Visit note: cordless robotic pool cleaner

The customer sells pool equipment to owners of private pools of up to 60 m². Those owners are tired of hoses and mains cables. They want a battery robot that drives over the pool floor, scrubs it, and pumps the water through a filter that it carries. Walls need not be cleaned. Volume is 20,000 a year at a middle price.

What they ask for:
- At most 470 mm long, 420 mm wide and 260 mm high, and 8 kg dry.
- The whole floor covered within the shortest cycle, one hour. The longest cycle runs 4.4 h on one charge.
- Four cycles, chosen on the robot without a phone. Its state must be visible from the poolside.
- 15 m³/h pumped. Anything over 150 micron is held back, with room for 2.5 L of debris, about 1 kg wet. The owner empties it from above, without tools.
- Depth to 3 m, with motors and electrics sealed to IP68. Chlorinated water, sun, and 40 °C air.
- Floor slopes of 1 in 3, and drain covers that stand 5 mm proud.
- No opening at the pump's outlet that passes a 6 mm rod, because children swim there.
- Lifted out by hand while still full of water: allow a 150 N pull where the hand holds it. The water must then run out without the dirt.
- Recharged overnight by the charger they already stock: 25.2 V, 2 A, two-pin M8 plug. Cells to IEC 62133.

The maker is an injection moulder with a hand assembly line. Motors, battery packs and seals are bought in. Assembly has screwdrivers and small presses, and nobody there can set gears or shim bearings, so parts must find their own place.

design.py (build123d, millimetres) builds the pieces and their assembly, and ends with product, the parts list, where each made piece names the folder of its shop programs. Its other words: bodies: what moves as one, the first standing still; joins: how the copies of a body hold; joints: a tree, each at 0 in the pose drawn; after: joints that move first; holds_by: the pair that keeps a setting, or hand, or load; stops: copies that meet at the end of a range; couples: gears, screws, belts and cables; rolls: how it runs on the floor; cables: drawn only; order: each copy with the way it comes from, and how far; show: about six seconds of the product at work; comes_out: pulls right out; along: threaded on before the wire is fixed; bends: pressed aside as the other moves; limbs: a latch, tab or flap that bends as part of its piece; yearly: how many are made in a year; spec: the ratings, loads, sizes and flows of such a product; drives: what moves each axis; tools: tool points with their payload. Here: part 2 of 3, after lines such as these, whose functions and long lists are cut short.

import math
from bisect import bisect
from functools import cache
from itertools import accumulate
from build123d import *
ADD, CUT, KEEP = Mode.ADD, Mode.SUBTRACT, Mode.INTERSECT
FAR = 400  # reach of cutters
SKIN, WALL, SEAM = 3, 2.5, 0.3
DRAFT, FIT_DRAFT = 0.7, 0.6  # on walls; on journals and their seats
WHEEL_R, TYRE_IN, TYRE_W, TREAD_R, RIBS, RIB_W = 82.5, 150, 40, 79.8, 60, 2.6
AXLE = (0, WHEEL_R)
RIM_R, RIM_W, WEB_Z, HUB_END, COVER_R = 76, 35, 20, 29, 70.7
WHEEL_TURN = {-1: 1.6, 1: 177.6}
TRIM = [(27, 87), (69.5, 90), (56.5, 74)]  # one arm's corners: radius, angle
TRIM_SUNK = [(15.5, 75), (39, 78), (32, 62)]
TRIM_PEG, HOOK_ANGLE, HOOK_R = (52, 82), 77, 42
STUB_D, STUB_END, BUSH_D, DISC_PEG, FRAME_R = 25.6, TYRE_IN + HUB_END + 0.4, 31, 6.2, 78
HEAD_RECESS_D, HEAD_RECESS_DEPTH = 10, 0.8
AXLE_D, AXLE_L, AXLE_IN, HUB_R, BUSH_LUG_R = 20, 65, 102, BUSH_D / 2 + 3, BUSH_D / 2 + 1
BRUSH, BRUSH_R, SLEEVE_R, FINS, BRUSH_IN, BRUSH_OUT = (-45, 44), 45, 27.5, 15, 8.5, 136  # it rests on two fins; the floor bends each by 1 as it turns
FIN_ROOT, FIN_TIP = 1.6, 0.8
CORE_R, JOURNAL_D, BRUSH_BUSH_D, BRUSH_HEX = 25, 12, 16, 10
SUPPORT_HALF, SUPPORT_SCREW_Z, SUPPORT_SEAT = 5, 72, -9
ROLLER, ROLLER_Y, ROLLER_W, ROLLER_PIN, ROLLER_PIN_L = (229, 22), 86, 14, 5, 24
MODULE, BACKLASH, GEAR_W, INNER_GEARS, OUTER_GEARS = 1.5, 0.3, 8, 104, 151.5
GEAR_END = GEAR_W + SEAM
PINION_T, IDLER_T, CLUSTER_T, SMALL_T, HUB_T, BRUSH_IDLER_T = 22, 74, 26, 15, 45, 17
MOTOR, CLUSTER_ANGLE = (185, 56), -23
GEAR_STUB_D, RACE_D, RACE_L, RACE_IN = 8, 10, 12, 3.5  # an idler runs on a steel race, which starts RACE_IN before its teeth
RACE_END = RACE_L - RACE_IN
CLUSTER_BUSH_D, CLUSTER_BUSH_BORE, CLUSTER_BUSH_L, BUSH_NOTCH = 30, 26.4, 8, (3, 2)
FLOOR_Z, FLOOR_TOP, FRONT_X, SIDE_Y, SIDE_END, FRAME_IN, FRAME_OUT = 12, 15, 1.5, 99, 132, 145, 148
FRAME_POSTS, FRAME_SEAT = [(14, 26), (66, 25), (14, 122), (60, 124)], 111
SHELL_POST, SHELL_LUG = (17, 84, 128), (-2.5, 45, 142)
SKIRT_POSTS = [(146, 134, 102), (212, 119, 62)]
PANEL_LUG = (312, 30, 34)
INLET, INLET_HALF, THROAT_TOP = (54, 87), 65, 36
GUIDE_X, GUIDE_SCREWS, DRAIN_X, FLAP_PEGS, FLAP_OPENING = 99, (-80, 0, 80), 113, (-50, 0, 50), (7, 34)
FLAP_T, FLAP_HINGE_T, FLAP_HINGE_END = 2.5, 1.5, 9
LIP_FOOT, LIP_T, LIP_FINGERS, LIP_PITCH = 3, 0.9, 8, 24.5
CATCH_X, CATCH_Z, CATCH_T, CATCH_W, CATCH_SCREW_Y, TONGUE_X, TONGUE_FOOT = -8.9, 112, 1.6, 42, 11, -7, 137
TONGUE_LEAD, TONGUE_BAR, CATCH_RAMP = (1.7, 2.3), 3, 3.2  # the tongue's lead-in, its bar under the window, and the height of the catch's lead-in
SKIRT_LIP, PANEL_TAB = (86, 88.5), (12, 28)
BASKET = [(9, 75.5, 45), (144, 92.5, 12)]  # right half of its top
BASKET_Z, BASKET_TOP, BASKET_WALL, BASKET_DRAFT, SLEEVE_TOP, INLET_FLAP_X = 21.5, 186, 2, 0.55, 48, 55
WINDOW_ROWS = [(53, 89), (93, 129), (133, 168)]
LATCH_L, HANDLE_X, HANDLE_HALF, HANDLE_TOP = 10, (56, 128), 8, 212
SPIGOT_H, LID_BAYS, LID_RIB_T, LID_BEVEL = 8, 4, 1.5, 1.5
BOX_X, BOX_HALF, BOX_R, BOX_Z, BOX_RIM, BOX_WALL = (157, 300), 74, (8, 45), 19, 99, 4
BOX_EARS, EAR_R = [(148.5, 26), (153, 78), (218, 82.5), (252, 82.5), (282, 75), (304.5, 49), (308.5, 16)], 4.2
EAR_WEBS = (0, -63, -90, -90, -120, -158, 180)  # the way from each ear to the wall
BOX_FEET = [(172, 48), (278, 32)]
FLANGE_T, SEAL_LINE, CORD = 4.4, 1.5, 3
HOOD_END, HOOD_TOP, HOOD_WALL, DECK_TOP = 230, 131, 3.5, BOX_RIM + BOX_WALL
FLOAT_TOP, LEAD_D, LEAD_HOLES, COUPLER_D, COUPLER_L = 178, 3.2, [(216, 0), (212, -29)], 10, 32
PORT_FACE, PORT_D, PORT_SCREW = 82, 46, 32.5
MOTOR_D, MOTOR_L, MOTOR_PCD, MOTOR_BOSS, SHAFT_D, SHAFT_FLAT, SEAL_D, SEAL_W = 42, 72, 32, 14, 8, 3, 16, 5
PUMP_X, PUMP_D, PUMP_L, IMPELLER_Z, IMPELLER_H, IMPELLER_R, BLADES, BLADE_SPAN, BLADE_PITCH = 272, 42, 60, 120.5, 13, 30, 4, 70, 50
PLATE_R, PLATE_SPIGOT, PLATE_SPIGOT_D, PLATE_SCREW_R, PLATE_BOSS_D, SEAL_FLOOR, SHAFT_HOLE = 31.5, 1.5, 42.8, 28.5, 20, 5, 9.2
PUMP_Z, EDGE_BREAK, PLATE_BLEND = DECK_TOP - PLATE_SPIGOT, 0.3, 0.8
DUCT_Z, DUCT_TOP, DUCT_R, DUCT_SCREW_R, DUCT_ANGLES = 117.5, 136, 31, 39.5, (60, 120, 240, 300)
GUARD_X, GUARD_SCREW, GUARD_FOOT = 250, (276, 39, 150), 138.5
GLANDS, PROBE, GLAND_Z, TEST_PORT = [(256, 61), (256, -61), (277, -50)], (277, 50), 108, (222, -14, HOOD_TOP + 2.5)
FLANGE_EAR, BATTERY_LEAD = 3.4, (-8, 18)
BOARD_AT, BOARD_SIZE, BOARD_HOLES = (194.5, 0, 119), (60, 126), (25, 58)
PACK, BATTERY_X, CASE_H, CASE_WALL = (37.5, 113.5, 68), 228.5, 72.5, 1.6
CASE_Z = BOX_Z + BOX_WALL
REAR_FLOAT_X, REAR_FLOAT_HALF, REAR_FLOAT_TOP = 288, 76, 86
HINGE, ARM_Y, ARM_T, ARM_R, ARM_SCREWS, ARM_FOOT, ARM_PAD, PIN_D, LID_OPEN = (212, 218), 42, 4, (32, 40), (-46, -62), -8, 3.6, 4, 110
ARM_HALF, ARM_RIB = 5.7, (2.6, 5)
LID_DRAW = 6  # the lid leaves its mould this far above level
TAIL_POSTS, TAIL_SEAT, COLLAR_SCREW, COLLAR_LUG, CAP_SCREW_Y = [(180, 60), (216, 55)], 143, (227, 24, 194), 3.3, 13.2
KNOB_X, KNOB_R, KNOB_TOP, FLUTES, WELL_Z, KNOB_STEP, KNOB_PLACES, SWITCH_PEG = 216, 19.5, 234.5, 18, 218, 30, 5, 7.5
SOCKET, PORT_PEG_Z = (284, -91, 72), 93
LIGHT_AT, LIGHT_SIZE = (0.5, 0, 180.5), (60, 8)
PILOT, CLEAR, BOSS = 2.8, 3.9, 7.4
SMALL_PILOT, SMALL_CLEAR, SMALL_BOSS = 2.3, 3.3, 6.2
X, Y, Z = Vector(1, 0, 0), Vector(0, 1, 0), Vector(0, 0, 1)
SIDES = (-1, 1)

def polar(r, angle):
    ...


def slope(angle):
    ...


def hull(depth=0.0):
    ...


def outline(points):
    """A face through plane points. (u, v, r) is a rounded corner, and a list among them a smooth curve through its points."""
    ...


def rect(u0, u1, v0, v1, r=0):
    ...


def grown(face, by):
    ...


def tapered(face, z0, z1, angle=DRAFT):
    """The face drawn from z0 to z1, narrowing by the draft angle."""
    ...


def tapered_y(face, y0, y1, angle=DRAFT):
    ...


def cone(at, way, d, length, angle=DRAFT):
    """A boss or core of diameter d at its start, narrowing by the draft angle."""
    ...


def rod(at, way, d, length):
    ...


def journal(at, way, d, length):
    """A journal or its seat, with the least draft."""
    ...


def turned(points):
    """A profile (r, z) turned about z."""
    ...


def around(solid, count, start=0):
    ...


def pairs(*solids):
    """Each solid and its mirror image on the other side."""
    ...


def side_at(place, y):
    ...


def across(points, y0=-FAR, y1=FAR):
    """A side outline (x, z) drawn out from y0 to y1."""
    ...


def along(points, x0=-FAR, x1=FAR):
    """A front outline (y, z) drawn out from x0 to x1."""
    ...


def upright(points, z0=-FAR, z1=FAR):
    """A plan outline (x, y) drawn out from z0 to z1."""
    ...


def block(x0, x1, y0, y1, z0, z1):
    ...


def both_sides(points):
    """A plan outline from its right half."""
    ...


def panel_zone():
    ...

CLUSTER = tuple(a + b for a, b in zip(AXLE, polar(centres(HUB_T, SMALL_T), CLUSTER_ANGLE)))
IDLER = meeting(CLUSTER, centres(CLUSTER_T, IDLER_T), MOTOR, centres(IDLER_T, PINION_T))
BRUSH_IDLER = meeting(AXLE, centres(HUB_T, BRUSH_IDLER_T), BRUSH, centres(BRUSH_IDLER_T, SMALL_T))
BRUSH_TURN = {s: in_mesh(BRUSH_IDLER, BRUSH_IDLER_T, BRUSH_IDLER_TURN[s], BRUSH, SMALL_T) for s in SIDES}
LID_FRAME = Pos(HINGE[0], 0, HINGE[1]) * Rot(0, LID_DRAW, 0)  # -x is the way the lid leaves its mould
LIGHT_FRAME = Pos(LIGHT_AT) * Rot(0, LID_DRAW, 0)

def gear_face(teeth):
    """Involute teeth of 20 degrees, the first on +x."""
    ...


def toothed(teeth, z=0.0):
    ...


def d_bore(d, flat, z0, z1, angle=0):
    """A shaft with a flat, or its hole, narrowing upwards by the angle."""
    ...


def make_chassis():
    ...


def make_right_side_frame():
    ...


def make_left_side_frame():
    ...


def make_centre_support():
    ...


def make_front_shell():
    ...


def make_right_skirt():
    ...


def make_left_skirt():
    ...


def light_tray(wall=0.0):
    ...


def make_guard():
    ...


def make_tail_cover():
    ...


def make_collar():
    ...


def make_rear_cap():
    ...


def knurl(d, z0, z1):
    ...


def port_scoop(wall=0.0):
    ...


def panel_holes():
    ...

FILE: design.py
def panel_post(wall=0.0):
    x, y, z = PANEL_LUG
    return cone((x + 3 - 3 * bool(wall), y, z), X, 7.6 + 2 * wall, 25, -DRAFT)


def over_tab():
    return across([(300, 123.6), (326, 122.3), (FAR, 122.3), (FAR, 132), (300, 132)], PANEL_TAB[0] - 1, PANEL_TAB[1] + 1)


def make_rear_panel():
    with BuildPart() as panel:
        add(hull())
        add(panel_zone(), mode=KEEP)
        add(hull(SKIN), mode=CUT)
        add(Compound([port_scoop(WALL), *pairs(panel_post(2))]) & hull(SKIN / 2))
        # two tabs hold the upper edge behind the tail cover
        root, blade = block(300, FAR, *PANEL_TAB, 118, 124) & hull(SKIN / 2), block(300, FAR, *PANEL_TAB, 121, 130) & hull(SKIN + 0.2)
        add(pairs(*(root - hull(SKIN + 2)).solids()))
        add(pairs(over_tab()), mode=CUT)
        add(pairs(*(blade - hull(SKIN + 2)).solids()))
        add([port_scoop(), *panel_holes(), *pairs(panel_post(), rod(PANEL_LUG, X, CLEAR, 4))], mode=CUT)
    return panel.part


def make_port_cover():
    x, y, z = SOCKET
    with BuildPart() as cover:
        add(across([(x - 10, z - 12, 2), (x - 5, z - 12), (x - 5, z - 27, 5), (x + 7, z - 27, 5), (x + 7, z - 12), (x + 18, z - 12, 3),
                    (x + 18, z + 12, 3), (x + 7, z + 12), (x + 7, z + 27, 5), (x - 5, z + 27, 5), (x - 5, z + 12), (x - 10, z + 12, 2)], -120, -70))
        add(hull(-1.3), mode=KEEP)
        add(hull(), mode=CUT)
        add(upright([(x - 9, y - 13.5), (x + 10, y - 13.5, 2), (x + 11, y - 2), (x - 9, y - 2)], z - 1, z + 1) - hull(-0.6))  # pull tab
        add(Compound([rod((x, y - 1, z), -Y, 14, 20) - rod((x, y, z), -Y, 10.6, 22), rod((x, y - 4, PORT_PEG_Z), -Y, 3, 20)]) & hull(-0.6))
        add(cone((x, y - 4.4, PORT_PEG_Z), Y, 4.6, 3, 25))  # the peg that keeps it on the panel
    return cover.part


# ---- Lid fittings
def arm_holes():
    """The channel between the ribs of the foot, and the screw holes in its floor."""
    half, seat = ARM_HALF - ARM_RIB[0], ARM_FOOT - ARM_PAD
    channel = tapered_y(rect(ARM_SCREWS[1] - 8, ARM_SCREWS[0] + 3.7, -half - 0.5, half + 0.5), seat - 50, seat, FIT_DRAFT)
    return [channel, *[rod((x, ARM_FOOT + 0.5, 0), -Y, SMALL_CLEAR, 5) for x in ARM_SCREWS]]


def make_hinge_arm():
    """Drawn in the lid's frame, with the hinge along z."""
    inner, outer = ARM_R
    spoke, rib_foot, heel = 180 + LID_OPEN + LID_DRAW, ARM_FOOT - ARM_PAD - ARM_RIB[1], ARM_SCREWS[0] + 5.8
    with BuildPart() as arm:
        with BuildSketch():
            Circle(outer)
            Circle(inner, mode=CUT)
            Polygon((0, ARM_FOOT), polar(60, spoke), (-60, -60), (-60, ARM_FOOT), align=None, mode=KEEP)
            with Locations(Rot(0, 0, spoke)):
                Rectangle(outer - 0.3, outer - inner, align=(Align.MIN, Align.CENTER))
            Polygon((heel - 1, ARM_FOOT - 1), (heel - 1, rib_foot), polar(outer - 0.3, 222), (-inner - 2, ARM_FOOT - 1), align=None)
            Circle(4.5)
            Circle(PIN_D / 2, mode=CUT)
        extrude(amount=ARM_T / 2, both=True)
        foot = outline([(ARM_SCREWS[1] - 5, ARM_FOOT), (ARM_SCREWS[1] - 5, ARM_FOOT - ARM_PAD - 1), (ARM_SCREWS[0] - 6, rib_foot), (heel, rib_foot),
                        (heel, ARM_FOOT - ARM_PAD), (-inner - 1, ARM_FOOT - ARM_PAD), (-inner - 1, ARM_FOOT)])
        add([tapered(foot, 0, s * ARM_HALF, FIT_DRAFT) for s in SIDES])
        add([rod((0, 0, -2.9), Z, 9, 5.8) - rod((0, 0, -3), Z, PIN_D, 6)])
        add(arm_holes(), mode=CUT)
    return arm.part


def make_lid_catch():
    nose, foot = TONGUE_FOOT + TONGUE_BAR + 1 - CATCH_Z, -6
    with BuildPart() as catch:
        with BuildSketch(Plane.YZ.offset(-CATCH_T)):
            with Locations((0, (foot + nose + CATCH_RAMP) / 2)):
                RectangleRounded(CATCH_W, nose + CATCH_RAMP - foot, 2)
            with GridLocations(2 * CATCH_SCREW_Y, 0, 2, 1):
                Circle(SMALL_CLEAR / 2, mode=CUT)
        extrude(amount=CATCH_T)
        add(across([(0, nose - 2), (3.4, nose), (0, nose + CATCH_RAMP)], -6, 6))  # lets go at about 25 N on the lid's nose
    return catch.part


# ---- Wheel: z points outwards from the tyre's inner face
def rim_radius(z):
    return RIM_R - (z - 2) * slope(DRAFT)


def make_tyre():
    rib = [(TREAD_R - 1, 0), (WHEEL_R, 0), (WHEEL_R, TYRE_W - 2.5), (TREAD_R + 1.2, TYRE_W - 2.3),
           (TREAD_R + 1.2, TYRE_W - 0.7), (TREAD_R - 1, TYRE_W - 0.7)]
    barb = [(RIM_R, 0), (RIM_R - 0.8, 1.2), (RIM_R - 0.8, 2), (RIM_R + 1, 2), (RIM_R + 1, 0)]
    with BuildPart() as tyre:
        with BuildSketch(Plane.XZ):
            Polygon((RIM_R + 0.6, 0), (TREAD_R, 0), (TREAD_R, TYRE_W - 0.6), (TREAD_R - 0.6, TYRE_W), (COVER_R + 0.8, TYRE_W),
                    (COVER_R + SEAM, TYRE_W - 0.5),
                    (COVER_R + SEAM, RIM_W + 2.5), (COVER_R + 0.8, RIM_W + 2), (COVER_R + 0.9, RIM_W), (rim_radius(RIM_W), RIM_W),
                    (rim_radius(5), 5), (RIM_R + 0.55, 4.2),
                    align=None)  # the bore is relieved over the gates of rim and cover
        revolve(axis=Axis.Z)
        add(around(across(rib, -RIB_W / 2, RIB_W / 2), RIBS))
        add(around(block(RIM_R - 2.5, RIM_R + 1, -3, 3, RIM_W - 5, RIM_W + 1), 6, HOOK_ANGLE))  # keys that drive it
        add(around(across(barb, -3, 3), 6, HOOK_ANGLE + 30))  # barbs behind the rim
    return tyre.part


def make_wheel_rim():
    face = OUTER_GEARS + 1 - TYRE_IN
    step, tip = face + GEAR_W, MODULE * (HUB_T / 2 + 1)
    with BuildPart() as rim:
        with BuildSketch(Plane.XZ):
            Polygon((bush_radius(1.5) + 0.15, 1.5), (HUB_R - 0.2, 1.5), (HUB_R - 0.05, step), (tip + 0.1, step), (tip + 0.25, WEB_Z), (73.2, WEB_Z), (73.45, 2),
                    (RIM_R, 2), (rim_radius(RIM_W), RIM_W), (73.4, RIM_W),
                    (73.2, WEB_Z + WALL), (tip - 2.2, WEB_Z + WALL), (tip - 2.35, step + WALL), (HUB_R - 0.05, step + WALL),
                    (HUB_R - 0.25, HUB_END), (bush_radius(HUB_END) + 0.15, HUB_END), align=None)
        revolve(axis=Axis.Z)
        add(toothed(HUB_T, face) - cone((0, 0, face), Z, 58.6, GEAR_W))
        add(around(tapered(rect(46, 74, -0.9, 0.9), WEB_Z + 1, RIM_W), 6, HOOK_ANGLE + 30))
        add(around(upright([(HOOK_R, -11, 3), (64, -20, 6), (64, 20, 6), (HOOK_R, 11, 3)], WEB_Z - 1, WEB_Z + 4), 6, HOOK_ANGLE), mode=CUT)
        add(around(tapered(rect(72, 78, -3.1, 3.1), RIM_W + 1, RIM_W - 5), 6, HOOK_ANGLE), mode=CUT)
    return rim.part


def hook_windows():
    return around(tapered(rect(HOOK_R - 1.6, HOOK_R + 0.4, -4.3, 4.3), RIM_W + WALL + 1, WEB_Z - 0.6, FIT_DRAFT), 3, HOOK_ANGLE)


def head_recess():
    """Keeps the turning cover clear of the head of the screw that holds the wheel."""
    return cone((0, 0, RIM_W), Z, HEAD_RECESS_D, HEAD_RECESS_DEPTH, 30)


def make_wheel_cover():
    hook = [(HOOK_R + 0.4, RIM_W + 1), (HOOK_R + 0.15, WEB_Z - 0.1), (HOOK_R - 0.7, WEB_Z - 0.6), (HOOK_R - 0.7, WEB_Z - 1.1),
            (HOOK_R + 0.6, WEB_Z - 3.5), (HOOK_R + 1.7, WEB_Z - 3.5), (HOOK_R + 2, RIM_W + 1)]
    with BuildPart() as cover:
        with BuildSketch(Plane.XY.offset(RIM_W)):
            Circle(COVER_R)
            with PolarLocations(TRIM_PEG[0], 3, TRIM_PEG[1]):
                Circle(1.6, mode=CUT)
        extrude(amount=WALL)
        add([*hook_windows(), head_recess()], mode=CUT)
        add(around(across(hook, -4, 4) & along([(-3.8, WEB_Z - 4), (3.8, WEB_Z - 4), (4, RIM_W + 2), (-4, RIM_W + 2)]), 3,
                   HOOK_ANGLE))  # hooks with ramps, so that it can be prised off
    return cover.part


def star(corners):
    return outline([polar(r, angle - 120 * k) for k in range(3) for r, angle in corners])


def trim_blank(peg=WALL + 2.7):
    face = RIM_W + WALL
    with BuildPart() as trim:
        add([tapered(star(TRIM), face, face + 2.3, 3)])
        add(tapered(Face(star(TRIM).outer_wire().offset_2d(-0.12, Kind.INTERSECTION)), face + 2.3, face + 3.5, 40))
        add(tapered(star(TRIM_SUNK), face + 3.6, face + 2.3, 35), mode=CUT)
        add(around(journal((TRIM_PEG[0], 0, face), -Z, 3.1, peg), 3, TRIM_PEG[1]))
    return trim.part


def make_wheel_trim():
    with BuildPart() as trim:
        add(trim_blank(WALL))
        add(around(rod((TRIM_PEG[0], 0, RIM_W), -Z, 4.5, 1.2), 3, TRIM_PEG[1]))  # staked heads
    return trim.part


def bush_radius(z):
    return BUSH_D / 2 + (HUB_END / 2 - z) * slope(FIT_DRAFT)


def bush_slots():
    """For the frame's lugs."""
    start = FRAME_OUT - TYRE_IN
    return block(-2, 2, -BUSH_LUG_R - SEAM, BUSH_LUG_R + SEAM, start, start + 2.9)


def make_wheel_bush():
    start, end, bore = FRAME_OUT - TYRE_IN, STUB_END - TYRE_IN, STUB_D / 2 + 0.2
    with BuildPart() as bush:
        with BuildSketch(Plane.XZ):
            Polygon((bore, start), (HUB_R, start), (HUB_R - 0.05, 1.2), (bush_radius(1.2), 1.2), (bush_radius(end - 0.8), end - 0.8),
                    (bush_radius(end) - 0.5, end),
                    (bore - (end - start) * slope(FIT_DRAFT), end), align=None)
        revolve(axis=Axis.Z)
        add(bush_slots(), mode=CUT)
    return bush.part


def make_retaining_disc():
    with BuildPart() as disc:
        with BuildSketch():
            Circle(HUB_R)
            Circle(CLEAR / 2, mode=CUT)
        extrude(amount=WALL)
        add([cone((s * DISC_PEG, 0, 0), -Z, 2.9, 2.4, 3) for s in SIDES])
    return disc.part


# ---- Gears: z points outwards from the inner face
def cored(r0, r1):
    return turned([(r0, WALL), (r1, WALL), (r1 + 0.1, GEAR_W + 1), (r0 - 0.1, GEAR_W + 1)])


def make_pinion():
    with BuildPart() as gear:
        add(toothed(PINION_T))
        add([cored(6.8, 12.2), d_bore(SHAFT_D + 0.1, SHAFT_FLAT + 0.05, 0, GEAR_W)], mode=CUT)
    return gear.part


def idler_hub():
    return cone((0, 0, 0), -Z, RACE_D + 4.4, RACE_IN - 0.2)


def idler_bore():
    return cone((0, 0, -RACE_IN), Z, RACE_D + 0.18, RACE_L, -0.55)


def make_large_idler():
    with BuildPart() as gear:
        add([toothed(IDLER_T), idler_hub()])
        add(cored(RACE_D / 2 + 3, 51.1), mode=CUT)
        add(around(tapered(rect(RACE_D / 2 + 2, 52, -0.9, 0.9), 1, GEAR_W - 0.5), 6))
        with BuildSketch():
            with PolarLocations(33, 6, 30):
                Circle(10)
        extrude(amount=GEAR_W, mode=CUT)
        add(idler_bore(), mode=CUT)
    return gear.part


CLUSTER_STEP, CLUSTER_END = FRAME_OUT - CLUSTER_BUSH_L - SEAM - INNER_GEARS, OUTER_GEARS - INNER_GEARS


def cluster_bore():
    """It runs on the outside of the inner bush, and a step keeps that bush on its stub."""
    step, end, r = CLUSTER_STEP, CLUSTER_END, CLUSTER_BUSH_D / 2 + 0.15
    return [(0, 0), (r, 0), (r - GEAR_W * slope(FIT_DRAFT), GEAR_W), (14.65, GEAR_W), (14.35, step - WALL), (10.5, step - WALL), (10.35, end - WALL),
            (6.7, end - WALL), (6.55, end + GEAR_W), (0, end + GEAR_W)]


def make_cluster_gear():
    step, end = CLUSTER_STEP, CLUSTER_END
    with BuildPart() as gear:
        add([toothed(CLUSTER_T), cone((0, 0, GEAR_W), Z, 34.4, step - GEAR_W), journal((0, 0, step), Z, CLUSTER_BUSH_BORE - 0.25, end - step),
             tapered(gear_face(SMALL_T), end, end + GEAR_W, FIT_DRAFT)])
        add(turned(cluster_bore()), mode=CUT)
    return gear.part


def bush_notches():
    """At the wide end for the chassis' lug, at the narrow end for the side frame's."""
    half, deep = BUSH_NOTCH[0] / 2, BUSH_NOTCH[1]
    return [block(-CLUSTER_BUSH_D, -CLUSTER_BUSH_D / 3, -half, half, 0, deep),
            block(CLUSTER_BUSH_D / 3, CLUSTER_BUSH_D, -half, half, CLUSTER_BUSH_L - deep, CLUSTER_BUSH_L)]


def make_cluster_bush():
    with BuildPart() as bush:
        add(journal((0, 0, 0), Z, CLUSTER_BUSH_D, CLUSTER_BUSH_L))
        add(journal((0, 0, 0), Z, CLUSTER_BUSH_BORE, CLUSTER_BUSH_L), mode=CUT)
        chamfer([bush.edges().group_by(Axis.Z)[0].sort_by(SortBy.RADIUS)[0], bush.edges().group_by(Axis.Z)[-1].sort_by(SortBy.RADIUS)[-1]], 0.4)
        add(bush_notches(), mode=CUT)
    return bush.part


def make_brush_idler():
    with BuildPart() as gear:
        add([toothed(BRUSH_IDLER_T), idler_hub()])
        add([cored(RACE_D / 2 + 2.2, 8.9), idler_bore()], mode=CUT)
    return gear.part


def hexagon(flats, z0, z1, angle=0):
    corners = [polar(flats / math.sqrt(3), 60 * k) for k in range(6)]
    return tapered(outline(corners), z0, z1, angle) if angle else upright(corners, z0, z1)


def make_brush_gear():
    with BuildPart() as gear:
        add(toothed(SMALL_T))
        add(hexagon(BRUSH_HEX + 0.25, 0, GEAR_W), mode=CUT)
    return gear.part


# ---- Brush half: z is the distance from the robot's middle
def core_radius(z):
    return CORE_R - (BRUSH_OUT - z) * slope(0.55)


def brush_keys(grow=0.0):
    """Three keys along the core."""
    start = BRUSH_IN - 1.5
    key = across([(core_radius(start) - 1, start), (core_radius(start) + 1 + grow, start), (CORE_R + 1 + grow, BRUSH_OUT), (CORE_R - 1, BRUSH_OUT)])
    return around(key & along([(-0.7 - grow, start), (0.7 + grow, start), (2 + grow, BRUSH_OUT), (-2 - grow, BRUSH_OUT)]), 3)


def make_brush_sleeve():  # 45 Shore A
    with BuildPart() as sleeve:
        with BuildSketch(Plane.XY.offset(BRUSH_IN)):
            Circle(SLEEVE_R)
            with PolarLocations(0, FINS):
                Polygon((SLEEVE_R - 1, -FIN_ROOT / 2), (BRUSH_R, -FIN_TIP / 2), (BRUSH_R, FIN_TIP / 2), (SLEEVE_R - 1, FIN_ROOT / 2), align=None)
        extrude(amount=BRUSH_OUT - BRUSH_IN)
        add([cone((0, 0, BRUSH_OUT), -Z, 2 * CORE_R - 1.1, BRUSH_OUT, 0.55), *brush_keys(0.1)], mode=CUT)  # 2 % under the core's size
    return sleeve.part


def make_brush_core():
    start, seat = BRUSH_IN - 1.5, BRUSH_BUSH_D / 2 - 0.03
    with BuildPart() as core:
        with BuildSketch(Plane.XZ):
            Polygon((seat, start), (core_radius(start), start), (CORE_R, BRUSH_OUT), (CORE_R - 2.2, BRUSH_OUT),
                    (core_radius(start) - 2.2, start + WALL), (seat + 2.3, start + WALL), (seat + 2.2, start + 8),
                    (seat - 8 * slope(FIT_DRAFT), start + 8), align=None)
        revolve(axis=Axis.Z)
        add(brush_keys())
        add([*around(tapered(rect(CORE_R - 4, CORE_R + 1, -2.6, 2.6), BRUSH_OUT + 1, BRUSH_OUT - 5), 3, 60),
             block(0, BRUSH_BUSH_D / 2 + 0.85, -1.15, 1.15, start, start + 8)], mode=CUT)
    return core.part


def make_brush_plug():
    face, end = BRUSH_OUT + WALL, OUTER_GEARS + GEAR_END
    with BuildPart() as plug:
        with BuildSketch(Plane.XZ):
            Polygon((3.4, BRUSH_OUT), (CORE_R - 4.4, BRUSH_OUT), (CORE_R - 4.3, BRUSH_OUT - 8), (CORE_R - 2.9, BRUSH_OUT - 8),
                    (CORE_R - 2.4, BRUSH_OUT - 7), (CORE_R - 2.3, BRUSH_OUT), (SLEEVE_R - 0.5, BRUSH_OUT), (SLEEVE_R - 0.5, face),
                    (JOURNAL_D / 2, face), (JOURNAL_D / 2 - (OUTER_GEARS - face) * slope(FIT_DRAFT), OUTER_GEARS), (0, OUTER_GEARS),
                    (0, OUTER_GEARS - 2), (3.25, OUTER_GEARS - 2), align=None)
        revolve(axis=Axis.Z)
        add([hexagon(BRUSH_HEX + 0.05, OUTER_GEARS, end, FIT_DRAFT),
             *around(tapered(rect(CORE_R - 3.5, CORE_R - 0.3, -2.4, 2.4), BRUSH_OUT, BRUSH_OUT - 4.7), 3, 60)])
        add([journal((0, 0, end), -Z, PILOT + 0.1, 11), *around(rod((CORE_R - 8, 0, BRUSH_OUT), Z, 6, WALL), 3)], mode=CUT)  # the holes flood the core
    return plug.part


def make_brush_bush():
    flange, length = 1.5, 9
    with BuildPart() as bush:
        add([rod((0, 0, 0), Z, BRUSH_BUSH_D + 3, flange), journal((0, 0, flange), Z, BRUSH_BUSH_D, length - flange)])
        add(tapered(rect(BRUSH_BUSH_D / 2 - 1, BRUSH_BUSH_D / 2 + 0.7, -1, 1), flange, length - 1))  # key
        add(journal((0, 0, 0), Z, JOURNAL_D + 0.4, length), mode=CUT)
        chamfer([bush.edges().group_by(Axis.Z)[0].sort_by(SortBy.RADIUS)[0], bush.edges().group_by(Axis.Z)[-1].sort_by(SortBy.RADIUS)[-1]], 0.4)
    return bush.part


def make_roller():
    r, half, bore = ROLLER[1], ROLLER_W / 2, ROLLER_PIN / 2 + 0.15
    profile = [(bore + half * slope(FIT_DRAFT), half), (5, half), (5.15, 1.3), (r - 3, 1.3), (r - 2.9, half), (r - 0.4, half, 1), (r, 0)]
    with BuildPart() as roller:
        add(turned([(bore, 0), *profile, *[(p[0], -p[1], *p[2:]) for p in profile[-2::-1]]]))
    return roller.part


# ---- Water path
def basket_room(depth, foot):
    return tapered(grown(outline(both_sides(BASKET)), -depth), BASKET_TOP, foot, BASKET_DRAFT)


def basket_windows():
    """The windows of each wall and the slots for the lid's latches, by the way that they face."""
    columns = lambda start, end, count: [(start + k * (end - start + 4) / count, start - 4 + (k + 1) * (end - start + 4) / count)
                                         for k in range(count)]
    slot = lambda x0, x1: block(x0, x1, -8, 8, BASKET_TOP - LATCH_L - 3.4, BASKET_TOP - LATCH_L + 0.15)
    return {"-X": [slot(-60, 40)] + [block(-60, 40, a, b, *row) for a, b in columns(-62, 62, 4) for row in WINDOW_ROWS],
            "+X": [slot(120, 220)] + [block(120, 220, a, b, *row) for a, b in columns(-74, 74, 4) for row in WINDOW_ROWS],
            **{way: [block(a, b, s * 60, s * 160, *row) for a, b in columns(44, 126, 2) for row in WINDOW_ROWS]
               for way, s in (("-Y", -1), ("+Y", 1))}}


def basket_sleeve(wall=0.0):
    """The room over the chassis' throat; with wall, its outside."""
    face = rect(INLET[0] - WALL - 0.4 - wall, INLET[1] + WALL + 0.4 + wall, -INLET_HALF - WALL - 0.4 - wall, INLET_HALF + WALL + 0.4 + wall, 5 + wall)
    return tapered(face, BASKET_Z + (1 if wall else -1), SLEEVE_TOP - 3 + 3 * bool(wall))


def make_basket():
    with BuildPart() as basket:
        add(basket_room(0, BASKET_Z))
        add([basket_room(BASKET_WALL, BASKET_Z + BASKET_WALL), make_filter_mesh()], mode=CUT)
        add([window for wall in basket_windows().values() for window in wall], mode=CUT)
        add(basket_sleeve(BASKET_WALL))
        add(basket_sleeve(), mode=CUT)
        with BuildSketch(Plane.XY.offset(SLEEVE_TOP)):
            with Locations((INLET_FLAP_X + sum(FLAP_OPENING) / 2, 0)):
                RectangleRounded(FLAP_OPENING[1] - FLAP_OPENING[0], 2 * INLET_HALF - 2, 3)
            with Locations(*[(INLET_FLAP_X, y) for y in FLAP_PEGS]):
                Circle(2)
        extrude(amount=-3, mode=CUT)
    return basket.part


def make_filter_mesh():
    with BuildPart() as mesh:
        add(basket_room(BASKET_WALL - 0.3, WINDOW_ROWS[0][0] - 2.5))
        add([basket_room(BASKET_WALL, BASKET_Z), block(-FAR, FAR, -FAR, FAR, WINDOW_ROWS[-1][1] + 2, FAR)], mode=CUT)
    return mesh.part


def basket_latch(x, way):
    """A latch of the basket's lid outside the wall at x: its arm, the window over its barb, and the barb. The rear one has a lip for a finger."""
    at = lambda points: [(x + way * u, BASKET_TOP + v) for u, v in points]
    tip = -LATCH_L - 3.5
    lip = [(4.5, tip), (4.4, tip + 1.6), (1.75, tip + 1.8)] if way > 0 else [(1.75, tip)]
    arm = across(at([(-2, 0), (0.1, 0), (0.25, tip), *lip, (1.6, BASKET_WALL), (-2, BASKET_WALL)])) & latch_width()
    return (arm, across(at([(-1.7, 3), (-0.9, -LATCH_L), (0.22, -LATCH_L), (0.35, 3)]), -7.2, 7.2),
            across(at([(0.6, -LATCH_L), (-0.9, -LATCH_L), (-0.9, -LATCH_L - 0.6), (0.25, tip + 0.3), (0.6, tip + 0.3)]), -7, 7))


def latch_width():
    return along([(-12, BASKET_TOP - LATCH_L - 3.5), (12, BASKET_TOP - LATCH_L - 3.5), (13.2, BASKET_TOP + 3), (-13.2, BASKET_TOP + 3)])


BASKET_LATCHES = [(BASKET[0][0], -1), (BASKET[1][0], 1)]


def handle_window(reach=HANDLE_HALF + 1):
    """The finger hole, from one side of the handle out to y = reach."""
    face = rect(HANDLE_X[0] + 3.5, HANDLE_X[1] - 3.5, BASKET_TOP + BASKET_WALL + 1.4, HANDLE_TOP - 3.5, 4)
    return tapered_y(grown(face, (reach - HANDLE_HALF) * slope(0.55)), reach, -HANDLE_HALF - 1, 0.55)


def make_basket_lid():
    plan, foot, bay = outline(both_sides(BASKET)), BASKET_TOP - SPIGOT_H, (BASKET[1][0] - BASKET[0][0]) / LID_BAYS
    middles = [BASKET[0][0] + (k + 0.5) * bay for k in range(LID_BAYS)]
    inside, half = tapered(grown(plan, -BASKET_WALL - 1.9), foot, BASKET_TOP, FIT_DRAFT), (bay - LID_RIB_T) / 2
    arms, windows, barbs = zip(*[basket_latch(*latch) for latch in BASKET_LATCHES])
    with BuildPart() as lid:
        add(Solid.extrude(Pos(0, 0, BASKET_TOP) * plan, (0, 0, BASKET_WALL)))
        chamfer(lid.edges().group_by(Axis.Z)[-1], LID_BEVEL)  # the dome closes over this edge
        # a deep spigot and ribs keep it shut against the pressure in the basket; each bay between them has an air hole
        add(tapered(grown(plan, -BASKET_WALL - 0.2), BASKET_TOP, foot, 1))
        add(pairs(*[tapered(rect(x - half, x + half, LID_RIB_T / 2, 100), foot, BASKET_TOP, FIT_DRAFT) & inside for x in middles],
                  *[rod((x, 30, BASKET_TOP), Z, 1.2, BASKET_WALL) for x in middles]), mode=CUT)
        add([tapered(rect(*HANDLE_X, -HANDLE_HALF, HANDLE_HALF, 2), BASKET_TOP + 1, HANDLE_TOP, 1), *arms])
        add([handle_window(), *windows], mode=CUT)
        add(barbs)
    return lid.part


def make_flap():  # 50 Shore A
    with BuildPart() as flap:
        with BuildSketch():
            add(rect(-5, FLAP_OPENING[1] + 4, -INLET_HALF - 3, INLET_HALF + 3, 4))
        extrude(amount=-FLAP_T)
        # it bends in its thin root; the thick panel spans the opening under the water of a full basket
        add(across([(-6, -FLAP_HINGE_T), (FLAP_HINGE_END - 1, -FLAP_HINGE_T), (FLAP_HINGE_END, -FLAP_T), (-6, -FLAP_T)]), mode=CUT)
        add([Pos(0, y) * turned([(0, 0), (2, 0), (2, 3), (2.7, 3), (2.7, 3.5), (1.2, 5.5), (0, 5.5)]) for y in FLAP_PEGS])
    return flap.part


def make_guide_strip():  # 45 Shore A
    with BuildPart() as strip:
        with BuildSketch():
            RectangleRounded(14, 200, 2)
            with Locations(*[(0, y) for y in GUIDE_SCREWS]):
                Circle(SMALL_CLEAR / 2, mode=CUT)
        extrude(amount=-WALL)
        with BuildSketch(Plane.XY.offset(-WALL)):  # thin fingers, which fold back over drain covers and crests
            with Locations((LIP_T - 7, 0)), GridLocations(0, LIP_PITCH, 1, LIP_FINGERS):
                Rectangle(LIP_T, LIP_PITCH - 1.5)
        extrude(amount=LIP_FOOT + WALL - FLOOR_Z, taper=FIT_DRAFT)
    return strip.part


def blade(z0, z1, r0=10, r1=IMPELLER_R):
    """A helicoid between these heights over the blade's middle face; without z0 it stands on the hub's foot."""
    sections = []
    for k in range(9):
        angle = BLADE_SPAN * (k / 8 - 0.5)
        z = IMPELLER_H / 2 - BLADE_PITCH * angle / 360
        sections.append((Rot(0, 0, angle) * (Plane.XZ * rect(r0, r1, -1 if z0 is None else z + z0, z + z1))).outer_wire())
    return Solid.make_loft(sections)


def make_impeller():
    with BuildPart() as impeller:
        with BuildSketch(Plane.XZ):
            Polygon((0, 0), (6.3, 0), (6.45, IMPELLER_H - WALL), (8.85, IMPELLER_H - WALL), (9, 0), (11.1, 0),
                    (10.95, IMPELLER_H), (0, IMPELLER_H), align=None)
        revolve(axis=Axis.Z)
        add(around(blade(-1, 1), BLADES))
        add(d_bore(SHAFT_D + 0.27, SHAFT_FLAT + 0.14, 0, IMPELLER_H - WALL, FIT_DRAFT), mode=CUT)
        Cylinder(2.65, 40, mode=CUT)
    return impeller.part


def make_duct():
    height = DUCT_TOP + SEAM - DUCT_Z
    with BuildPart() as duct:
        add(turned([(DUCT_R + 3, 0), (DUCT_R + 5, 0), (DUCT_R + 5, 2), (DUCT_R + 2.6, 5), (DUCT_R + 2.3, height - 0.6), (DUCT_R + 1.7, height),
                    (DUCT_R + 0.2, height), (DUCT_R, 5), (DUCT_R + 0.8, 2)]))
        add([Rot(0, 0, a) * upright([(DUCT_R + 3.5, -4), (DUCT_SCREW_R + 4, -4, 3.9), (DUCT_SCREW_R + 4, 4, 3.9), (DUCT_R + 3.5, 4)], 0, WALL)
             for a in DUCT_ANGLES])
        add([rod((*polar(DUCT_SCREW_R, a), 0), Z, SMALL_CLEAR, 3) for a in DUCT_ANGLES], mode=CUT)
    return duct.part


def make_tail_float():
    with BuildPart() as body:
        add(tapered(rect(154, 206, -88, 88, 6), HOOD_TOP, FLOAT_TOP, 2))
        add(pairs(cone((*TAIL_POSTS[0], HOOD_TOP), Z, 10.9, 50, -0.9)), mode=CUT)
    return body.part


def make_rear_float():
    """It fills the room between motor box and rear panel: behind the rollers it lightens them, and loads the driven wheels."""
    with BuildPart() as body:
        with BuildSketch(Plane.YZ.offset(REAR_FLOAT_X)):
            add(rect(-REAR_FLOAT_HALF, REAR_FLOAT_HALF, PANEL_LUG[2] + 7, REAR_FLOAT_TOP, 3))
        extrude(amount=45, taper=1)
        add(hull(SKIN), mode=KEEP)
        add(box_outside(), mode=CUT)
    return body.part


# ---- Motor box and battery
def box_plan(grow=0.0):
    (front, rear), half = BOX_X, BOX_HALF + grow
    return outline(both_sides([(front - grow, half, BOX_R[0] + grow), (rear + grow, half, BOX_R[1] + grow)]))


def box_outside():
    return tapered(box_plan(), BOX_RIM, BOX_Z)

def box_flange(z0, z1):
    with BuildSketch() as plan:
        add(box_plan(6))
        with Locations(*[Pos(x, s * y) * Rot(0, 0, s * way) for (x, y), way in zip(BOX_EARS, EAR_WEBS) for s in SIDES]):
            SlotCenterPoint((EAR_R / 2, 0), (0, 0), 2 * EAR_R)
    return tapered(plan.face(), z0, z1, 0.5) if abs(z1 - z0) > 3 else Solid.extrude(Pos(0, 0, z0) * plan.face(), (0, 0, z1 - z0))


def port_bore():
    return [rod(side_at(MOTOR, BOX_HALF - 5), Y, PORT_D + 0.2, 20), rod(side_at(MOTOR, PORT_FACE - 2.9), Y, PORT_D + 3.2, 5),
            cone(side_at(MOTOR, PORT_FACE), -Y, PORT_D + 4, 0.8, 30)]


def gate_pocket():
    """Clears the gate under the battery case."""
    return cone((BATTERY_X, 0, CASE_Z), -Z, 8, 0.6, 30)


def box_pilots():
    """For the screws of the cover, and for those of the feet."""
    return (pairs(*[journal((*p, BOX_RIM), -Z, PILOT + 0.1, 11.5) for p in BOX_EARS]),
            pairs(*[journal((*p, BOX_Z), Z, PILOT + 0.1, 11) for p in BOX_FEET]))


def make_motor_box():
    ports = [(MOTOR[0], MOTOR[1] + s * PORT_SCREW) for s in SIDES]
    with BuildPart() as box:
        add([box_outside(), box_flange(BOX_RIM, BOX_RIM - FLANGE_T),
             *pairs(*[cone((*p, BOX_RIM - 4), -Z, BOSS, 9) for p in BOX_EARS])])
        add([tapered(rect(BOX_X[0] - 4, BOX_X[0] + 2, y - 1.5, y + 1.5), BOX_RIM - 4, BOX_Z + 8, 0.5) for y in (-56, -38, -12, 12, 38, 56)])  # ribs on the flat front
        add(pairs(*[Pos(*p) * Rot(0, 0, way) * tapered(rect(0, 12, -1.3, 1.3), BOX_RIM - 4, BOX_RIM - 12.5) for p, way in zip(BOX_EARS, EAR_WEBS)]))
        add(pairs(cone(side_at(MOTOR, PORT_FACE), -Y, PORT_D + 8, 13, -DRAFT),
                  *[cone(side_at(p, PORT_FACE), -Y, SMALL_BOSS, 13, -DRAFT) for p in ports]))
        add(tapered(box_plan(-BOX_WALL), BOX_RIM, CASE_Z), mode=CUT)
        add(Solid.extrude(Pos(0, 0, BOX_RIM) * (box_plan(SEAL_LINE + 2) - box_plan(SEAL_LINE - 2)).face(), (0, 0, -2.3)), mode=CUT)  # O-ring groove
        add(gate_pocket(), mode=CUT)
        half = case_size(CASE_WALL)
        add(pairs(*[cone((*p, BOX_Z + 13), -Z, BOSS, 11, -DRAFT) for p in BOX_FEET],
                  tapered(rect(BATTERY_X - 12, BATTERY_X + 12, half[1] + 0.1, half[1] + 2.1), CASE_Z - 1, CASE_Z + 10),
                  *[tapered(rect(BATTERY_X + s * (half[0] + 1.1) - 1, BATTERY_X + s * (half[0] + 1.1) + 1, 20, 44), CASE_Z - 1, CASE_Z + 10)
                    for s in SIDES]))  # feet, and the battery's cradle
        add(pairs(*port_bore(), *[rod(side_at(p, PORT_FACE), -Y, SMALL_PILOT, 8) for p in ports]) + sum(box_pilots(), []), mode=CUT)
    return box.part


def hood(depth=0.0):
    inset = BOX_WALL - HOOD_WALL + 2.6 + depth
    return tapered(rect(BOX_X[0] + inset, HOOD_END - depth, inset - BOX_HALF, BOX_HALF - inset, 10.5 - inset),
                   BOX_RIM + (-3 if depth else 1), HOOD_TOP - depth)


def motor_holes():
    return around(journal((MOTOR_PCD / 2, 0, BOX_WALL), -Z, 3.3, BOX_WALL), 4, 45)


def seal_top(seals):
    return SEAL_FLOOR + seals * SEAL_W + 0.5


def seal_bore(seals):
    """Over a motor's face at z = 0: the room for its pilot, its shaft and the lip seals, whose seat is 16 H8 to DIN 3760."""
    pilot, shaft, seat, top = MOTOR_BOSS / 2 + 0.05, SHAFT_HOLE / 2, SEAL_D / 2, seal_top(seals)
    return [(pilot, 0), (pilot, 2.2), (shaft, 2.2), (shaft, SEAL_FLOOR), (seat, SEAL_FLOOR), (seat, top - 0.7), (seat + 0.35, top)]


def round_pump(r):
    return [(PUMP_X + x, y) for x, y in (polar(r, a) for a in DUCT_ANGLES)]


def flange_pilots():
    return [journal((*p, DECK_TOP), -Z, SMALL_PILOT + 0.05, 8) for p in round_pump(PLATE_SCREW_R)]


def make_box_cover():
    legs, ports = round_pump(DUCT_SCREW_R), [*GLANDS, PROBE]
    board = [(BOARD_AT[0] + s * BOARD_HOLES[0], BOARD_HOLES[1], BOARD_AT[2]) for s in SIDES]
    with BuildPart() as cover:
        add([box_flange(BOX_RIM, DECK_TOP), hood(),
             tapered(box_plan(-BOX_WALL - 0.25), BOX_RIM, BOX_RIM - 2.5, 5) - tapered(box_plan(-BOX_WALL - 2.4), BOX_RIM + 1, BOX_RIM - 4, 0.5)])
        add(hood(HOOD_WALL) & block(0, FAR, -FAR, FAR, BOX_RIM - 2.9, FAR), mode=CUT)
        add([*[cone((*p, DUCT_Z), -Z, SMALL_BOSS, DUCT_Z - DECK_TOP + 2, -DRAFT) for p in legs], *[cone((*p, GLAND_Z), -Z, 17, 7, -DRAFT) for p in ports],
             *[cone((*p, BOX_RIM), -Z, SMALL_BOSS, 6) for p in round_pump(PLATE_SCREW_R)], cone(TEST_PORT, -Z, 7.5, 3, -DRAFT),
             *pairs(*[cone((*p, TAIL_SEAT), -Z, BOSS, 13, -DRAFT) for p in TAIL_POSTS], *[cone(p, Z, SMALL_BOSS, 10, -DRAFT) for p in board])])
        with BuildSketch(Plane.XY.offset(DECK_TOP)), Locations((PUMP_X, 0)):  # O-ring groove under the pump flange
            Circle(PORT_D / 2 + 2.5)
            Circle(PORT_D / 2 - 0.1, mode=CUT)
        extrude(amount=-1.5, mode=CUT)
        add([journal((PUMP_X, 0, DECK_TOP), -Z, PLATE_SPIGOT_D + 0.25, BOX_WALL), *flange_pilots(),
             *[journal((*p, DUCT_Z), -Z, SMALL_PILOT, 14) for p in legs],
             *[rod((*p, GLAND_Z), -Z, 12, GLAND_Z - BOX_RIM) for p in ports],  # M12 x 1.5, for the glands and the water probe
             rod(TEST_PORT, -Z, 3, 7),  # M3: the shut box is tested for leaks here, then a sealing screw plugs it
             *pairs(*[journal((*p, TAIL_SEAT), -Z, PILOT, 12) for p in TAIL_POSTS], *[journal(p, Z, SMALL_PILOT, 9) for p in board],
                    *[journal((*p, DECK_TOP), -Z, CLEAR + 0.1, BOX_WALL) for p in BOX_EARS])], mode=CUT)
    return cover.part


def plate_holes():
    return [*[polar(MOTOR_PCD / 2, 45 + 90 * k) for k in range(4)], *[polar(PLATE_SCREW_R, a) for a in DUCT_ANGLES]]


def make_pump_flange():
    """The pump motor's heat passes through it into the water that the pump draws."""
    spigot, boss, top, c = PLATE_SPIGOT_D / 2, PLATE_BOSS_D / 2, seal_top(2), EDGE_BREAK
    with BuildPart() as flange:
        with BuildSketch(Plane.XZ):
            add(outline([*seal_bore(2), (boss - c, top), (boss, top - c), (boss, BOX_WALL, PLATE_BLEND), (PLATE_R - c, BOX_WALL),
                         (PLATE_R, BOX_WALL - c), (PLATE_R, PLATE_SPIGOT), (spigot, PLATE_SPIGOT), (spigot, c), (spigot - c, 0)]))
        revolve(axis=Axis.Z)
        with Locations(*[(*p, BOX_WALL) for p in plate_holes()]):
            Hole(SMALL_CLEAR / 2)
    return flange.part


def make_motor_flange():
    boss, bores = cone((0, 0, 1), Z, SEAL_D + 5.4, seal_top(1) - 1), [turned([(0, 0), *seal_bore(1), (0, seal_top(1))]), *motor_holes()]
    bores.append(cone((0, 0, SEAL_FLOOR + 2.5), Z, SEAL_D, SEAL_W, -0.55))  # only the seat's outer half has draft
    spigot = [(MOTOR_D / 2 + 0.15, 0), (PORT_D / 2, 0), (PORT_D / 2 - 0.06, -5.2), (PORT_D / 2 - 0.5, -6), (MOTOR_D / 2 + 0.25, -6)]
    with BuildPart() as flange:
        add([cone((0, 0, 0), Z, PORT_D + 8, BOX_WALL), tapered(rect(-5, 5, -PORT_SCREW - 5, PORT_SCREW + 5, 4.9), 0, FLANGE_EAR)])
        add([boss, turned(spigot)])
        add(bores + [journal((0, s * PORT_SCREW, BOX_WALL), -Z, SMALL_CLEAR + 0.1, BOX_WALL) for s in SIDES], mode=CUT)
    return flange.part


def case_size(wall=0.0):
    return PACK[0] / 2 + 0.45 + wall, PACK[1] / 2 + 0.45 + wall


def case_room(wall, z0, z1):
    x, y = (v + z1 * slope(0.55) for v in case_size(wall))
    return tapered(rect(-x, x, -y, y, 8 + wall), z1, z0, 0.55)


def make_battery_case():
    with BuildPart() as case:
        add(case_room(CASE_WALL, 0, CASE_H))
        add(case_room(0, CASE_WALL, CASE_H), mode=CUT)
    return case.part


def make_battery_lid():
    x, y = (v + CASE_H * slope(0.55) for v in case_size())
    with BuildPart() as lid:
        with BuildSketch():
            RectangleRounded(2 * (x + CASE_WALL), 2 * (y + CASE_WALL), 8 + CASE_WALL)
            with Locations(BATTERY_LEAD):
                SlotOverall(12, 6, mode=CUT)  # way for the lead
        extrude(amount=1.5)
        add(tapered(rect(0.15 - x, x - 0.15, 0.15 - y, y - 0.15, 7.85), 0, -1.5,
                    5) - tapered(rect(1.5 - x, x - 1.5, 1.5 - y, y - 1.5, 6.5), 1, -2, 0.5))
    return lid.part


def make_main_board():
    with BuildPart() as board:
        with BuildSketch():
            RectangleRounded(*BOARD_SIZE, 3)
            with GridLocations(2 * BOARD_HOLES[0], 2 * BOARD_HOLES[1], 2, 2):
                Circle(1.6, mode=CUT)
        extrude(amount=1.6)
    return board.part


def make_light_board():
    with BuildPart() as board:
        with BuildSketch():
            Rectangle(*LIGHT_SIZE)
        extrude(amount=1.6)
    return board.part


# ---- Bought parts
def tapping_screw(d, length):
    head, high = 1.89 * d, 0.83 * d
    with BuildPart() as screw:
        with BuildSketch(Plane.XZ):
            Polygon((0, -length), (0.1 * d, -length), (d / 2, 0.8 * d - length), (d / 2, 0), (head / 2, 0), (head / 2, 0.58 * high),
                    (0.34 * head, high), (0, high), align=None)
        revolve(axis=Axis.Z)
        add(around(block(0, 0.45 * d, -0.1 * d, 0.1 * d, 0.45 * high, high), 4), mode=CUT)
    return screw.part


def make_screw():
    return tapping_screw(3.5, 13)


def make_small_screw():
    return tapping_screw(2.9, 9.5)


def make_motor_screw():
    with BuildPart() as screw:
        add(turned([(0, -10), (1.5, -10), (1.5, 0), (2.8, 0), (2.8, 2.4, 1.2), (0, 2.4)]))
        add([block(-1.4, 1.4, -0.3, 0.3, 1.1, 3), block(-0.3, 0.3, -1.4, 1.4, 1.1, 3)], mode=CUT)
    return screw.part


def ring(bore, outside, high):
    with BuildPart() as part:
        with BuildSketch():
            Circle(outside / 2)
            Circle(bore / 2, mode=CUT)
        extrude(amount=high)
    return part.part


def make_washer():
    return ring(4.3, 12, 1)


def make_race():
    with BuildPart() as race:
        add(ring(GEAR_STUB_D, RACE_D, RACE_L))
        chamfer(race.edges().filter_by(GeomType.CIRCLE), 0.2)
    return race.part


def make_axle():
    with BuildPart() as pin:
        Cylinder(AXLE_D / 2, AXLE_L, align=(Align.CENTER, Align.CENTER, Align.MIN))
        chamfer(pin.edges().filter_by(GeomType.CIRCLE), 2)
    return pin.part


def make_hinge_pin():
    """Grooved in its middle third only, so that both journals are smooth."""
    r, third = PIN_D / 2, 4
    with BuildPart() as pin:
        Cylinder(r, 3 * third, align=(Align.CENTER, Align.CENTER, Align.MIN))
        chamfer(pin.edges().filter_by(GeomType.CIRCLE), 0.4)
        add(rod((0, 0, third), Z, PIN_D + 0.06, third))  # the raised lips, as the hole flattens them
        add(around(upright([(r - 0.3, 0), (r + 0.1, -0.25), (r + 0.1, 0.25)], third, 2 * third), 3), mode=CUT)
    return pin.part


def make_roller_pin():
    r, end = ROLLER_PIN / 2, ROLLER_PIN_L
    with BuildPart() as pin:
        add(turned([(0, -2), (3.5, -2), (4, -1.5), (4, 0), (r, 0), (r, end - 1.5), (r - 0.8, end), (0, end)]))
    return pin.part


def make_clip():
    with BuildPart() as clip:
        add(ring(5, 11, 0.7))
        add(upright([(0, -2.05), (1.6, -2.05), (7, -3.8), (7, 3.8), (1.6, 2.05), (0, 2.05)]), mode=CUT)
    return clip.part


def make_impeller_nut():
    with BuildPart() as nut:
        add([hexagon(8, 0, 4.7), rod((0, 0, 4.7), Z, 7.5, 1.5)])
        Cylinder(2.5, 20, mode=CUT)
    return nut.part


def make_shaft_seal():
    r, outer = SHAFT_D / 2, SEAL_D / 2 + 0.1  # its rubber case is oversize to DIN 3760
    with BuildPart() as seal:
        add(turned([(outer - 0.4, 0), (outer, 0.5), (outer, SEAL_W), (outer - 1.1, SEAL_W), (outer - 1.1, 1.4), (r + 1.5, 1.4), (r + 1.9, 4.2),
                    (r + 1, 4.7), (r - 0.1, 3.6), (r + 0.9, 1.4), (r, 0.3), (r + 1, 0)]))
    return seal.part


def make_port_ring():
    with BuildPart() as o_ring:
        Torus(PORT_D / 2 + 1, 1)
    return o_ring.part


def make_box_ring():
    with BuildPart() as o_ring:
        path = box_plan(SEAL_LINE).outer_wire()
        with BuildSketch(Plane(path @ 0, z_dir=path % 0)):
            Circle(CORD / 2)
        sweep(path=path)
    return o_ring.part


def motor_case(d, length, seam):
    with BuildPart() as motor:
        Cylinder(d / 2, length, align=(Align.CENTER, Align.CENTER, Align.MAX))
        chamfer(motor.edges().filter_by(GeomType.CIRCLE), 0.6)
        add(Pos(0, 0, -seam) * ring(d - 0.8, d + 1, 0.6), mode=CUT)
        add([rod((0, 0, 0), Z, MOTOR_BOSS, 2), block(10, 18, -7.5, 7.5, -length - 5.5, -length)])  # pilot, and the keyed socket for its lead
        add([rod((0, 0, -14), Z, SHAFT_D + 0.1, 20), block(13, 18, -6.5, 6.5, -length - 4.8, -length - 0.6),
             *around(rod((MOTOR_PCD / 2, 0, 0), -Z, 3, 7), 4, 45)], mode=CUT)
    return motor.part


def make_drive_motor():
    return motor_case(MOTOR_D, MOTOR_L, 48)


def make_pump_motor():
    return motor_case(PUMP_D, PUMP_L, 9)


def round_shaft(end):
    """The stretch that the seals run on, with a lead-in for their lips."""
    r = SHAFT_D / 2
    return turned([(0, -14), (r, -14), (r, end - 1), (r - 0.4, end), (0, end)])


def shaft_flat(start, end):
    """The flat that drives, with a ramp where it runs out."""
    return across([(SHAFT_D, start - 2), (SHAFT_D / 2, start - 2), (SHAFT_FLAT, start), (SHAFT_FLAT, end), (SHAFT_D, end)])


def make_drive_motor_shaft():
    seat = INNER_GEARS - PORT_FACE
    with BuildPart() as shaft:
        add(round_shaft(seat + GEAR_W + 3))
        add([shaft_flat(seat, seat + GEAR_W + 3), Pos(0, 0, seat + GEAR_W + 0.1) * ring(5, 12, 0.75)], mode=CUT)
    return shaft.part


def make_pump_motor_shaft():
    seat = IMPELLER_Z - PUMP_Z
    with BuildPart() as shaft:
        add(round_shaft(seat + IMPELLER_H - WALL))
        add(shaft_flat(seat, seat + IMPELLER_H), mode=CUT)
        add(rod((0, 0, seat), Z, 5, IMPELLER_H + 8))
    return shaft.part


def make_water_probe():
    with BuildPart() as probe:
        add([rod((0, 0, -8), Z, 12, 14), hexagon(15, 0, 3.5), *[rod((0, s * 3, 6), Z, 2, 6) for s in SIDES]])
    return probe.part


def make_gland():
    with BuildPart() as gland:
        add([rod((0, 0, -8), Z, 12, 14), hexagon(15, 0, 3.5), turned([(0, 5.5), (8.3, 5.5), (8.3, 16.5), (6, 21), (0, 21)])])
        Cylinder(LEAD_D / 2 + 0.05, 60, mode=CUT)
    return gland.part


def make_lead_coupler():
    r, bore = COUPLER_D / 2, LEAD_D / 2 + 0.05
    with BuildPart() as coupler:
        add(turned([(bore, 0), (3, 0), (r - 0.8, 5), (r - 0.8, 11), (r, 11), (r, COUPLER_L - 11), (r - 0.8, COUPLER_L - 11), (r - 0.8, COUPLER_L - 5),
                    (3, COUPLER_L), (bore, COUPLER_L)]))
    return coupler.part


def make_selector_switch():
    with BuildPart() as switch:
        add([rod((0, 0, 0), -Z, 18, 14), rod((0, 0, 0), Z, 10, 6.5), rod((SWITCH_PEG, 0, 0), Z, 2, 2)])
        add(rod((0, 0, -6), Z, 6.1, 20), mode=CUT)
    return switch.part


def make_selector_shaft():
    seat, end = WALL + 6, KNOB_TOP - WELL_Z + WALL - 2.2
    with BuildPart() as shaft:
        add([rod((0, 0, -6), Z, 6, seat + 6), knurl(6, seat, end)])
        add(block(-4, 4, -0.4, 0.4, seat + 1, end), mode=CUT)
    return shaft.part


def panel_nut(d, flats):
    with BuildPart() as nut:
        add(hexagon(flats, 0, 2.4))
        Cylinder(d / 2, 10, mode=CUT)
    return nut.part


def make_selector_nut():
    return panel_nut(10, 13)


def make_socket_nut():
    return panel_nut(8, 11)


def make_charging_socket():
    with BuildPart() as socket:
        add([rod((0, 0, 0), Z, 11, 4), rod((0, 0, 0), -Z, 8, 9)])
        add(rod((0, 0, -3), Z, 6.5, 8), mode=CUT)
        add([rod((s * 1.5, 0, -3), Z, 1, 5) for s in SIDES])
    return socket.part


def make_battery_pack():
    with BuildPart() as pack:
        with BuildSketch():
            RectangleRounded(*PACK[:2], 9.5)
        extrude(amount=PACK[2])
    return pack.part


PACK_AT = (BATTERY_X, 0, CASE_Z + CASE_WALL)
PACK_OUTLET = (BATTERY_X + BATTERY_LEAD[0], BATTERY_LEAD[1], PACK_AT[2] + PACK[2])


def make_battery_potting():
    with BuildPart() as potting:
        add(Pos(BATTERY_X, 0, CASE_Z) * case_room(0, CASE_WALL, CASE_H - 1.6))
        add([Pos(PACK_AT) * make_battery_pack(), rod(PACK_OUTLET, Z, 4.1, 10)], mode=CUT)
    return potting.part


def make_battery_pad():
    with BuildPart() as pad:
        Box(10, 90, BOX_RIM - CASE_Z - CASE_H - 1.5 + 0.7, align=(Align.CENTER, Align.CENTER, Align.MIN))
    return pad.part


def make_light_potting():
    with BuildPart() as potting:
        add(LIGHT_FRAME.inverse() * light_tray() & block(0, 3.6, -40, 40, -10, 10))
    return potting.part


# ---- Places of the copies; the first of a pair is the left one
def on_axle(place, y, turn=None):
    """z points outwards, and x at the angle turn in the side view."""
    ways = {s: polar(1, turn[s] if turn else 0) for s in SIDES}
    return [Location(Plane(side_at(place, s * y), x_dir=(ways[s][0], 0, ways[s][1]), z_dir=Y * s)) for s in SIDES]


def seated(at, way):
    """A screw whose head bears at this point, and whose shank points this way."""
    return Location(Plane(at, z_dir=-Vector(way)))


def seated_pair(at, way):
    at, way = Vector(at), Vector(way)
    return [seated((at.X, s * at.Y, at.Z), (way.X, s * way.Y, way.Z)) for s in SIDES]


WHEELS = on_axle(AXLE, TYRE_IN, WHEEL_TURN)
BRUSHES = on_axle(BRUSH, 0, BRUSH_TURN)
CLUSTER_BUSHES = on_axle(CLUSTER, INNER_GEARS - SEAM, dict.fromkeys(SIDES, 180)) + on_axle(CLUSTER, FRAME_OUT - CLUSTER_BUSH_L)
FLANGES = on_axle(MOTOR, PORT_FACE)
PUMP = Pos(PUMP_X, 0, PUMP_Z)
MOTOR_SCREWS = [f * Pos(*polar(MOTOR_PCD / 2, 45 + 90 * k), BOX_WALL) for f in (*FLANGES, PUMP) for k in range(4)] + [Pos(TEST_PORT)]
COUPLERS = [*[(*p, 146) for p in LEAD_HOLES], (266, -87, 86)]
ARMS = [LID_FRAME * Pos(0, s * ARM_Y, 0) * Rot(90, 0, 0) for s in SIDES]
SCREWS = {
    "support": [seated((SUPPORT_SEAT - 3, 0, SUPPORT_SCREW_Z), X), seated((FRONT_X + 3.75, 0, BRUSH[1]), -X)],
    "box cover": [p for x, y in BOX_EARS for p in seated_pair((x, y, DECK_TOP), -Z)],
    "box": [p for x, y in BOX_FEET for p in seated_pair((x, y, BOX_Z - 3), Z)],
    "idler": seated_pair(side_at(IDLER, INNER_GEARS + RACE_END + 1), -Y),
    "frame": [p for place in FRAME_POSTS for p in seated_pair(side_at(place, FRAME_SEAT + 3), -Y)],
    "brush idler": seated_pair(side_at(BRUSH_IDLER, OUTER_GEARS + RACE_END + 1), -Y),
    "wheel": seated_pair(side_at(AXLE, STUB_END + WALL), -Y),
    "shell": seated_pair(Vector(SHELL_POST) - Z * 3, Z) + seated_pair(Vector(SHELL_LUG) + Z * WALL, -Z),
    "brush": seated_pair(side_at(BRUSH, OUTER_GEARS + GEAR_END + 1), -Y),
    "panel": seated_pair(Vector(PANEL_LUG) + X * 3, -X),
    "tail": [p for x, y in TAIL_POSTS for p in seated_pair((x, y, TAIL_SEAT + 3), -Z)],
    "skirt": [p for post in SKIRT_POSTS for p in seated_pair(Vector(post) - Z * 3, Z)],
}
SMALL_SCREWS = {
    "catch": seated_pair((CATCH_X - CATCH_T, CATCH_SCREW_Y, CATCH_Z), X),
    "guide": [seated((GUIDE_X, y, FLOOR_Z - WALL), Z) for y in GUIDE_SCREWS],
    "flange": [p for s in SIDES for p in seated_pair((MOTOR[0], PORT_FACE + FLANGE_EAR, MOTOR[1] + s * PORT_SCREW), -Y)],
    "board": [p for s in SIDES for p in seated_pair((BOARD_AT[0] + s * BOARD_HOLES[0], BOARD_HOLES[1], BOARD_AT[2] - 1.6), Z)],
    "pump": [seated((*p, PUMP_Z + BOX_WALL), -Z) for p in round_pump(PLATE_SCREW_R)],
    "duct": [seated((*p, DUCT_Z + WALL), -Z) for p in round_pump(DUCT_SCREW_R)],
    "guard": seated_pair(Vector(GUARD_SCREW) + Z * WALL, -Z),
    "arm": [LID_FRAME * p for x in ARM_SCREWS for p in seated_pair((x, ARM_Y, ARM_FOOT - ARM_PAD), Z)],
    "collar": seated_pair(Vector(COLLAR_SCREW) + Z * COLLAR_LUG, -Z),
    "cap": seated_pair((KNOB_X, CAP_SCREW_Y, WELL_Z), -Z),
}

if __name__ == "__main__":
    copies = lambda part, places: [place * part for place in places]
    assembly = Compound(children=[
        Pos() * make_chassis(),  # Chassis-1
        Pos() * make_left_side_frame(),  # Left side frame-1
        Pos() * make_right_side_frame(),  # Right side frame-1
        Pos() * make_centre_support(),  # Centre support-1
        Pos() * make_front_shell(),  # Front shell-1
        Pos() * make_left_skirt(),  # Left skirt-1
        Pos() * make_right_skirt(),  # Right skirt-1
        Pos() * make_tail_cover(),  # Tail cover-1
        Pos() * make_guard(),  # Guard-1
        Pos() * make_collar(),  # Collar-1
        Pos() * make_rear_cap(),  # Rear cap-1
        Pos() * make_rear_panel(),  # Rear panel-1
        Pos() * make_port_cover(),  # Port cover-1
